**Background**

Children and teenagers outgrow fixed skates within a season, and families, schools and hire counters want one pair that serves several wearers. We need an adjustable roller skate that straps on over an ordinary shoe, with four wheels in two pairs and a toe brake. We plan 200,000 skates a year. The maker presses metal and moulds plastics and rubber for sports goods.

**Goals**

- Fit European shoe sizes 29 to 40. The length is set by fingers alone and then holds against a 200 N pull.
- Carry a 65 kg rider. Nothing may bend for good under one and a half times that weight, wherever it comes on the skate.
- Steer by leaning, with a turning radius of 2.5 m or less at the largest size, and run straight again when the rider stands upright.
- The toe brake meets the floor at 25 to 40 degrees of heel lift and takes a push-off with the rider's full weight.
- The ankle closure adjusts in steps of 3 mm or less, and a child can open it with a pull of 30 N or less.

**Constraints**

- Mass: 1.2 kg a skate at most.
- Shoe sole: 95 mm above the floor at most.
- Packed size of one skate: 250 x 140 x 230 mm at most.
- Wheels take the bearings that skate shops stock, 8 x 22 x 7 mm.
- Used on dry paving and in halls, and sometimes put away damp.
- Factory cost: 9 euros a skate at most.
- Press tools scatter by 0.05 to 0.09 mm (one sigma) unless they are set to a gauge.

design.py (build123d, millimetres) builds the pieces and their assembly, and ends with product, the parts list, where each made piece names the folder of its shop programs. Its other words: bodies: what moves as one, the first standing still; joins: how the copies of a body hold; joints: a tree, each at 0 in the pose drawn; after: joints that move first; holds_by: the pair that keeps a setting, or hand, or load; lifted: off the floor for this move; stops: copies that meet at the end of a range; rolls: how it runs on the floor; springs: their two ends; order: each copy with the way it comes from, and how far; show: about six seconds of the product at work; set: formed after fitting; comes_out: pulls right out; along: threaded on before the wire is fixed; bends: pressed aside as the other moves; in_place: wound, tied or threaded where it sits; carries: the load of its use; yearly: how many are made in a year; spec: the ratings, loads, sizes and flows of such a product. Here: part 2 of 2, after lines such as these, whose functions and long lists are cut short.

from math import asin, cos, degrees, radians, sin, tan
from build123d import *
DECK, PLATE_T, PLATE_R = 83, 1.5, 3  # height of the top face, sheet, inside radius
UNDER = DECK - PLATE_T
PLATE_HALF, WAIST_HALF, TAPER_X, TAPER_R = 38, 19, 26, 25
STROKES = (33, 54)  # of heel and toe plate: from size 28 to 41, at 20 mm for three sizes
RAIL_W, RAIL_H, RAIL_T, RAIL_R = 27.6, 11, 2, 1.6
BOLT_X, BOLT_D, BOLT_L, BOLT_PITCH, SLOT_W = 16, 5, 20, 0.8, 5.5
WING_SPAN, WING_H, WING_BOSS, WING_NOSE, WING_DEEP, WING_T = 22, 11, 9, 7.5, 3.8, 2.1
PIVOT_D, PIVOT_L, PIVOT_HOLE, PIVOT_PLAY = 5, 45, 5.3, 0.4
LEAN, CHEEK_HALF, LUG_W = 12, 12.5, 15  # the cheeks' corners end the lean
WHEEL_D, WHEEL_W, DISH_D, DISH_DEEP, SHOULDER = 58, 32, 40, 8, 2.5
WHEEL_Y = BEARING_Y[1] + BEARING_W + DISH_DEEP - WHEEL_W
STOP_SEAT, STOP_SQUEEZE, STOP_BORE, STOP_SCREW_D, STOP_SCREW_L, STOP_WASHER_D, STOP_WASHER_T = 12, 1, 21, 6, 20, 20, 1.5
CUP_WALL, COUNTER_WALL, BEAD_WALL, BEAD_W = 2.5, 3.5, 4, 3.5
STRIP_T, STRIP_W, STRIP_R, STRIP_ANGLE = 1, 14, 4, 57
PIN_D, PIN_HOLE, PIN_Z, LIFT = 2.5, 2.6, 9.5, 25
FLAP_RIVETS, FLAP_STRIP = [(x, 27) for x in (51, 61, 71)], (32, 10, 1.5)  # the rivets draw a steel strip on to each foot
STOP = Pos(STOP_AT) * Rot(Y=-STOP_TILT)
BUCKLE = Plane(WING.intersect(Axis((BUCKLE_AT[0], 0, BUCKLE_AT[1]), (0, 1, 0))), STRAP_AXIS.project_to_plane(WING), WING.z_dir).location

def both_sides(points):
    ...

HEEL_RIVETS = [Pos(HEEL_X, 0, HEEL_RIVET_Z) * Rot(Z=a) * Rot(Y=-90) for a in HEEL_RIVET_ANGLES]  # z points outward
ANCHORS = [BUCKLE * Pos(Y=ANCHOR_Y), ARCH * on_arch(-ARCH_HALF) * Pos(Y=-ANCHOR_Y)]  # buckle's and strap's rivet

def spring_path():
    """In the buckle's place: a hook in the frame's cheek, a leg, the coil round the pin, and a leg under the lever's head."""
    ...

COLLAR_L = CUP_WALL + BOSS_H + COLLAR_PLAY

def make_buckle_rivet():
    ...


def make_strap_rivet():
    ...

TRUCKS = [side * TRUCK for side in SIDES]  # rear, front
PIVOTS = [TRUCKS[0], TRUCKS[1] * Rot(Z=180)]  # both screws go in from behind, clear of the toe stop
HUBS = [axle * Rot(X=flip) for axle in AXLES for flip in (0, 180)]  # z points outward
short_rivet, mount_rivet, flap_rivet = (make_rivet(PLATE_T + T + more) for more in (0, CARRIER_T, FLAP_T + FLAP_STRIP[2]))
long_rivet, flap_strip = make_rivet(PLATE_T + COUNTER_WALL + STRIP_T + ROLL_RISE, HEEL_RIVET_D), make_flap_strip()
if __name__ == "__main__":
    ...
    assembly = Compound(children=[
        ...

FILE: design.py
        *[Pos(x, y, DECK) * flap_rivet for x, y in both_sides(FLAP_RIVETS)],  # Flap rivet
        *[at * Pos(Z=PLATE_HALF + COUNTER_WALL + STRIP_T) * long_rivet for at in HEEL_RIVETS],  # Long rivet
        ANCHORS[0] * Pos(Z=-COLLAR_L) * Rot(X=180) * make_buckle_rivet(),  # Buckle rivet
        ANCHORS[1] * Pos(Z=-COLLAR_L) * Rot(X=180) * make_strap_rivet(),  # Strap rivet
    ])

BLACK, ZINC, GREEN = "black paint", "zinc steel", "#1fd62f plastic"

def made(name, material, finish, **more):
    return {name: {"folder": name.lower().replace(" ", "_"), "material": material, "finish": finish, **more}}


def copies(name, first, last):
    return [f"{name}-{n}" for n in range(first, last + 1)]


def put(what, place=Pos(), way=None, travel=40):
    """A step of assembly: what comes in along way, as seen from place."""
    step = {"put": [what] if isinstance(what, str) else what}
    return {**step, "from": (place * Pos(way)).position - place.position, "travel": travel} if way else step


def truck_steps(n):
    """A press holds the carrier on its cushion while the screw goes in."""
    truck, pivot = TRUCKS[n - 1], PIVOTS[n - 1]
    return [{"group": f"carrier {n}", "steps": [put(f"Carrier-{n}"), put(f"Cushion-{n}", truck, (0, 0, 1)), put(f"Pivot sleeve-{n}", truck, (-1, 0, 0)),
                                               put(f"Axle sleeve-{n}", truck, (0, 0, -1)), put(f"Axle-{n}", truck, (0, 1, 0), 100)]},
            put(f"@carrier {n}", truck, (0, 0, -1)), put(f"Pivot screw-{n}", pivot, (-1, 0, 0), 50), put(f"Pivot nut-{n}", pivot, (1, 0, 0), 8)]


def from_below(name, drop, inward):
    """Both copies come in from the side, between the trucks, and rise into the rail."""
    return [{"put": [f"{name}-{n}"], "path": [[0, 0, -drop], [way * inward, 0, 0], [0, 80, 0]]} for n, way in ((1, 1), (2, -1))]


NUT_FREE, NUT_OFF = 2 * 360, 360 * (BOLT_L - PLATE_T - RAIL_H) / BOLT_PITCH  # the lock washer is slack; the nut leaves its bolt
ENDS, BRACKETS = ((1, "rear"), (2, "front")), ("Bracket-1", "Front bracket-1")
product = {
    "name": "Adjustable quad roller skate",
    "yearly": 200000,
    "pieces": {
        **made("Heel plate", "structural steel S355", BLACK),  # all S355 pieces are cold-forming strip S355MC (EN 10149-2), which their tight bends need
        **made("Toe plate", "structural steel S355", BLACK),
        **made("Rail", "structural steel S460", ZINC),  # S460MC, for the full load on the bare rail midway
        **made("Saddle", "sintered steel", "blackened steel"),
        **made("Bracket", "structural steel S355", BLACK),
        **made("Front bracket", "structural steel S355", BLACK),
        **made("Carrier", "structural steel S355", BLACK),
        **made("Stop mount", "structural steel S355", BLACK),
        **made("Cushion", "rubber NR", "black rubber"),  # 90 Shore A
        **made("Pivot sleeve", "cold-heading steel C10C", ZINC),
        **made("Axle", "bolt steel 23MnB4", ZINC),
        **made("Axle sleeve", "cold-heading steel C10C", ZINC),
        **made("Spacer", "cold-heading steel C10C", ZINC),
        **made("Wheel", "TPU", GREEN),  # 90 Shore A
        **made("Toe stop", "rubber NR", GREEN),
        **made("Stop sleeve", "cold-heading steel C10C", ZINC),
        **made("Heel cup", "HDPE", GREEN),
        **made("Heel strip", "steel DC01", ZINC),
        **made("Strap", "TPU", "#5df23a plastic"),  # 55 Shore D
        **made("Instep pad", "LDPE", GREEN),
        **made("Buckle frame", "steel DC01", "nickel"),
        **made("Buckle lever", "zinc", "nickel"),
        **made("Buckle spring", "stainless spring steel 301", "stainless steel"),
        **made("Pull tab", "fabric", "#35282a fabric"),  # polyester webbing
        **made("Left toe flap", "PVC", GREEN),  # both flaps are plasticised sheet, 90 Shore A; its fine grain is left out
        **made("Right toe flap", "PVC", GREEN),
        **made("Flap strip", "steel DC01", ZINC),
        **made("Buckle rivet", "cold-heading steel C10C", ZINC, set=True),
        **made("Strap rivet", "cold-heading steel C10C", ZINC, set=True),
        "Lace": {"bought": "flat polyester shoelace, tipped", "material": "fabric", "finish": "#14682a fabric", "grams": 2},
        "Clamp bolt": {"bought": "carriage bolt M5 x 20, DIN 603, class 4.6, zinc plated", "material": "zinc steel", "finish": ZINC, "grams": 4.4,
                       "threads": [{"male": True, "d": BOLT_D, "pitch": BOLT_PITCH, "from": [0, 0, -BOLT_L], "to": [0, 0, -4.3]}]},
        "Lock washer": {"bought": "spring lock washer M5, DIN 127 B, 5.1 x 9.2 x 1.2", "material": "zinc steel", "finish": ZINC, "grams": 0.36},
        "Wing nut": {"bought": "wing nut, American form, M5, span 22, steel", "material": "mild steel", "finish": ZINC, "grams": 2.5,
                     "threads": [{"male": False, "d": BOLT_D, "pitch": BOLT_PITCH, "from": [0, 0, 0], "to": [0, 0, WING_DEEP]}]},
        "Pivot screw": {"bought": f"ISO4017 M5x{PIVOT_L}", "finish": ZINC},
        "Pivot nut": {"bought": "ISO7040 M5", "finish": ZINC},
        "Bearing inner ring": {"bought": "BEARING 608", "grams": 3},  # 608ZZ, greased
        "Bearing outer ring": {"bought": "BEARING 608", "grams": 9},
        "Axle washer": {"bought": "shim ring 8 x 14 x 1, steel, DIN 988", "material": "steel strip, cold rolled", "finish": "steel", "grams": 0.8},
        "Axle nut": {"bought": "ISO7040 M8", "finish": ZINC},
        "Stop washer": {"bought": "large or penny washer M6, 20 x 1.5, zinc steel", "material": "mild steel", "finish": ZINC, "grams": 3.3},
        "Stop bolt": {"bought": f"ISO7045 M6x{STOP_SCREW_L} with nylon locking patch, DIN 267-28", "finish": ZINC},  # the patch lies in the thread, 2 to 11 from the tip, and jams in the nut
        "Stop nut": {"bought": "CLINCH M6", "finish": ZINC},
        "Strap washer": {"bought": "large or penny washer ISO7093 M4, 12 x 1, zinc steel", "material": "mild steel", "finish": ZINC, "grams": 0.8},
        "Buckle pin": {"bought": "RIVET 2.5x23"},
        "Short rivet": {"bought": "semi-tubular rivet 4 x 6.5, oval head, steel, grips 4.1", "material": "zinc steel", "finish": ZINC, "grams": 0.71, "set": True},
        "Mount rivet": {"bought": "semi-tubular rivet 4 x 8.5, oval head, steel, grips 6.1", "material": "zinc steel", "finish": ZINC, "grams": 0.91, "set": True},
        "Flap rivet": {"bought": "semi-tubular rivet 4 x 10, oval head, steel, grips 7.6", "material": "zinc steel", "finish": ZINC, "grams": 1.06, "set": True},
        "Long rivet": {"bought": "semi-tubular rivet 5 x 9, oval head, steel, grips 6.0", "material": "zinc steel", "finish": ZINC, "grams": 1.55, "set": True},
    },
    "bodies": {
        "heel": ["Heel plate-1"],
        "rail": ["Rail-1"],
        "toe": ["Toe plate-1", "Front bracket-1", "Cushion-2", "Pivot sleeve-2", "Pivot screw-2", "Pivot nut-2", "Saddle-2", "Clamp bolt-2", "Lock washer-2", "Stop mount-1", "Toe stop-1",
                "Stop sleeve-1", "Stop bolt-1", "Stop washer-1", "Stop nut-1", "Left toe flap-1", "Right toe flap-1", "Lace-1", *copies("Flap strip", 1, 2),
                *copies("Short rivet", 5, 6), *copies("Mount rivet", 1, 4), *copies("Flap rivet", 1, 6)],
        "rear nut": ["Wing nut-1"],
        "front nut": ["Wing nut-2"],
        "lever": ["Buckle lever-1", "Pull tab-1"],
        **{f"{end} truck": [f"Carrier-{n}", f"Axle-{n}", f"Axle sleeve-{n}", *copies("Spacer", 4 * n - 3, 4 * n), *copies("Bearing inner ring", 4 * n - 3, 4 * n),
                            *copies("Axle washer", 2 * n - 1, 2 * n), *copies("Axle nut", 2 * n - 1, 2 * n)] for n, end in ENDS},
        **{f"wheel {n}": [f"Wheel-{n}", *copies("Bearing outer ring", 2 * n - 1, 2 * n)] for n in range(1, 5)},
    },
    "joins": [
        *[[f"Bearing outer ring-{n}", f"Wheel-{(n + 1) // 2}", "press"] for n in range(1, 9)],
        *[[f"Pivot sleeve-{n}", f"Cushion-{n}", "press"] for n, _ in ENDS],
        *[[f"Axle-{n}", f"{name}-{n}", "press"] for n, _ in ENDS for name in ("Carrier", "Axle sleeve")],
        ["Stop nut-1", "Stop mount-1", "press"],
        ["Stop sleeve-1", "Toe stop-1", "press"],
        ["Clamp bolt-1", "Heel plate-1", "rests"],  # each hangs by its head, its square neck in the rail's slot, and its wing nut's thread draws it down
        ["Clamp bolt-2", "Toe plate-1", "rests"],
        ["Lace-1", "Left toe flap-1", "tie"],
        ["Lace-1", "Right toe flap-1", "tie"],
    ],

    "joints": [
        {"name": "rear clamp", "type": "screw", "on": "heel", "moves": "rear nut", "at": [-BOLT_X, 0, DECK], "axis": [0, 0, -1], "pitch": BOLT_PITCH, "range": [0, NUT_OFF], "comes_out": True, "holds_by": ["Wing nut-1", "Lock washer-1"]},
        {"name": "heel length", "type": "slide", "on": "heel", "moves": "rail", "at": [0, 0, UNDER], "axis": [1, 0, 0], "range": [0, STROKES[0]], "after": {"rear clamp": NUT_FREE}, "holds_by": ["Saddle-1", "Rail-1"]},
        {"name": "toe length", "type": "slide", "on": "rail", "moves": "toe", "at": [0, 0, UNDER], "axis": [1, 0, 0], "range": [0, STROKES[1]], "after": {"front clamp": NUT_FREE}, "holds_by": ["Saddle-2", "Rail-1"]},
        {"name": "front clamp", "type": "screw", "on": "toe", "moves": "front nut", "at": [BOLT_X, 0, DECK], "axis": [0, 0, -1], "pitch": BOLT_PITCH, "range": [0, NUT_OFF], "comes_out": True, "holds_by": ["Wing nut-2", "Lock washer-2"]},
        *[{"name": f"{end} lean", "type": "hinge", "on": on, "moves": f"{end} truck", "at": truck.position, "axis": Plane(truck).x_dir, "range": [-LEAN, LEAN], "lifted": True, "holds_by": [f"Cushion-{n}", f"Carrier-{n}"]}
          for (n, end), on, truck in zip(ENDS, ("heel", "toe"), TRUCKS)],
        *[{"name": f"wheel {n}", "type": "hinge", "on": "rear truck" if n < 3 else "front truck", "moves": f"wheel {n}", "at": (hub * Pos(Z=WHEEL_Y + WHEEL_W / 2)).position, "axis": [0, 1, 0]} for n, hub in enumerate(HUBS, 1)],
        {"name": "release", "type": "hinge", "on": "heel", "moves": "lever", "at": (BUCKLE * Pos(Z=PIN_Z)).position, "axis": -Plane(BUCKLE).x_dir, "range": [0, LIFT]},
    ],
    "stops": [
        *[{"joint": joint, "at": at, "between": [f"{name}-{n}", "Rail-1"]} for n, joint in enumerate(("heel length", "toe length"), 1) for at, name in ((0, "Saddle"), (STROKES[n - 1], "Clamp bolt"))],
        *[{"joint": f"{end} lean", "at": at, "between": [f"Carrier-{n}", BRACKETS[n - 1]]} for n, end in ENDS for at in (-LEAN, LEAN)],
        {"joint": "release", "at": 0, "between": ["Buckle lever-1", "Strap-1"]},
        {"joint": "release", "at": LIFT, "between": ["Buckle lever-1", "Buckle frame-1"]},
    ],
    "bends": [[f"Cushion-{n}", f"Carrier-{n}"] for n, _ in ENDS],  # the toe flaps and the cup's wings also bend round the shoe
    "springs": [{"copy": "Buckle spring-1", "from": ["heel", (BUCKLE * spring_path()) @ 0], "to": ["lever", (BUCKLE * spring_path()) @ 1]}],
    "rolls": {"along": [1, 0, 0], "wheels": [[f"wheel {n}", f"Wheel-{n}"] for n in range(1, 5)]},
    "carries": [{"on": ["Heel plate-1", "Toe plate-1"], "newtons": 640}],
    "spec": {"size": [220, 125, 207], "grams": 1360},
    "order": [
        {"group": "mount", "steps": [put("Stop mount-1"), put("Stop nut-1", STOP, (0, 0, 1))]},
        {"group": "toe", "steps": [
            put("Toe plate-1"), put("Front bracket-1", way=(0, 0, -1)), put("@mount", way=(0, 0, -1)), put(copies("Short rivet", 5, 6) + copies("Mount rivet", 1, 4), way=(0, 0, 1)),
            {"put": ["Left toe flap-1"], "path": [[0, 0, -3], [0, 60, 0]]}, {"put": ["Right toe flap-1"], "path": [[0, 0, -3], [0, -60, 0]]},
            put(copies("Flap strip", 1, 2), way=(0, 0, -1)), put(copies("Flap rivet", 1, 6), way=(0, 0, 1), travel=12),
            *truck_steps(2), *[put(copy, STOP, (0, 0, -1)) for copy in ("Toe stop-1", "Stop sleeve-1", "Stop washer-1", "Stop bolt-1")]]},
        {"group": "buckle", "steps": [
            put("Buckle frame-1"), {"put": ["Buckle spring-1"], "path": [Plane(BUCKLE).x_dir * 2.5, Plane(BUCKLE).z_dir * 20]}, put("Buckle lever-1", BUCKLE, (0, 0, 1)), put("Buckle pin-1", BUCKLE, (1, 0, 0)),
            {"put": ["Pull tab-1"], "in_place": "threaded"}]},
        put("Heel plate-1"), put("Bracket-1", way=(0, 0, -1)), put(copies("Short rivet", 1, 4), way=(0, 0, 1)), *truck_steps(1),
        put("Heel cup-1", way=(-1, 0, 0), travel=90), put("Heel strip-1", way=(-1, 0, 0)),
        *[put(f"Long rivet-{n}", at, (0, 0, 1)) for n, at in enumerate(HEEL_RIVETS, 1)],
        put("@buckle", BUCKLE, (0, 0, 1)), put("Buckle rivet-1", BUCKLE, (0, 0, -1), 15),
        put("Instep pad-1", way=(0, 0, 1)), {"put": ["Strap-1"], "in_place": "threaded"}, put("Strap washer-1", ANCHORS[1], (0, 0, 1)), put("Strap rivet-1", ANCHORS[1], (0, 0, -1), 15),
        put("Rail-1", way=(1, 0, 0), travel=80), put("@toe", way=(1, 0, 0), travel=110),
        *from_below("Saddle", 13.5, 2), put(copies("Clamp bolt", 1, 2), way=(0, 0, 1)), *from_below("Lock washer", 9, 6), *from_below("Wing nut", 8, 6),
        *[step for n, hub in enumerate(HUBS, 1) for step in (
            {"group": f"wheel {n}", "steps": [
                put(f"Wheel-{n}"), put([f"Bearing {r} ring-{2 * n - 1}" for r in ("inner", "outer")], hub, (0, 0, -1)), put(f"Spacer-{2 * n}", hub, (0, 0, 1)),
                put([f"Bearing {r} ring-{2 * n}" for r in ("inner", "outer")], hub, (0, 0, 1))]},
            *[put(copy, hub, (0, 0, 1), 50) for copy in (f"Spacer-{2 * n - 1}", f"@wheel {n}", f"Axle washer-{n}", f"Axle nut-{n}")])],
        {"put": ["Lace-1"], "in_place": "threaded"},
    ],
    "show": [
        {"move": {"rear clamp": NUT_FREE, "front clamp": NUT_FREE}, "seconds": 0.7},
        {"move": {"heel length": STROKES[0], "toe length": STROKES[1]}, "seconds": 1.1},
        {"move": {"rear clamp": 0, "front clamp": 0}, "seconds": 0.7},
        {"move": {"release": LIFT}, "seconds": 0.4},
        {"move": {"release": 0}, "seconds": 0.3},
        {"move": {"rear lean": 0.75 * LEAN, "front lean": -0.75 * LEAN}, "seconds": 0.5},
        {"move": {"rear lean": 0, "front lean": 0}, "seconds": 0.4},
        {"move": {"roll": 300}, "seconds": 2},
    ],
}
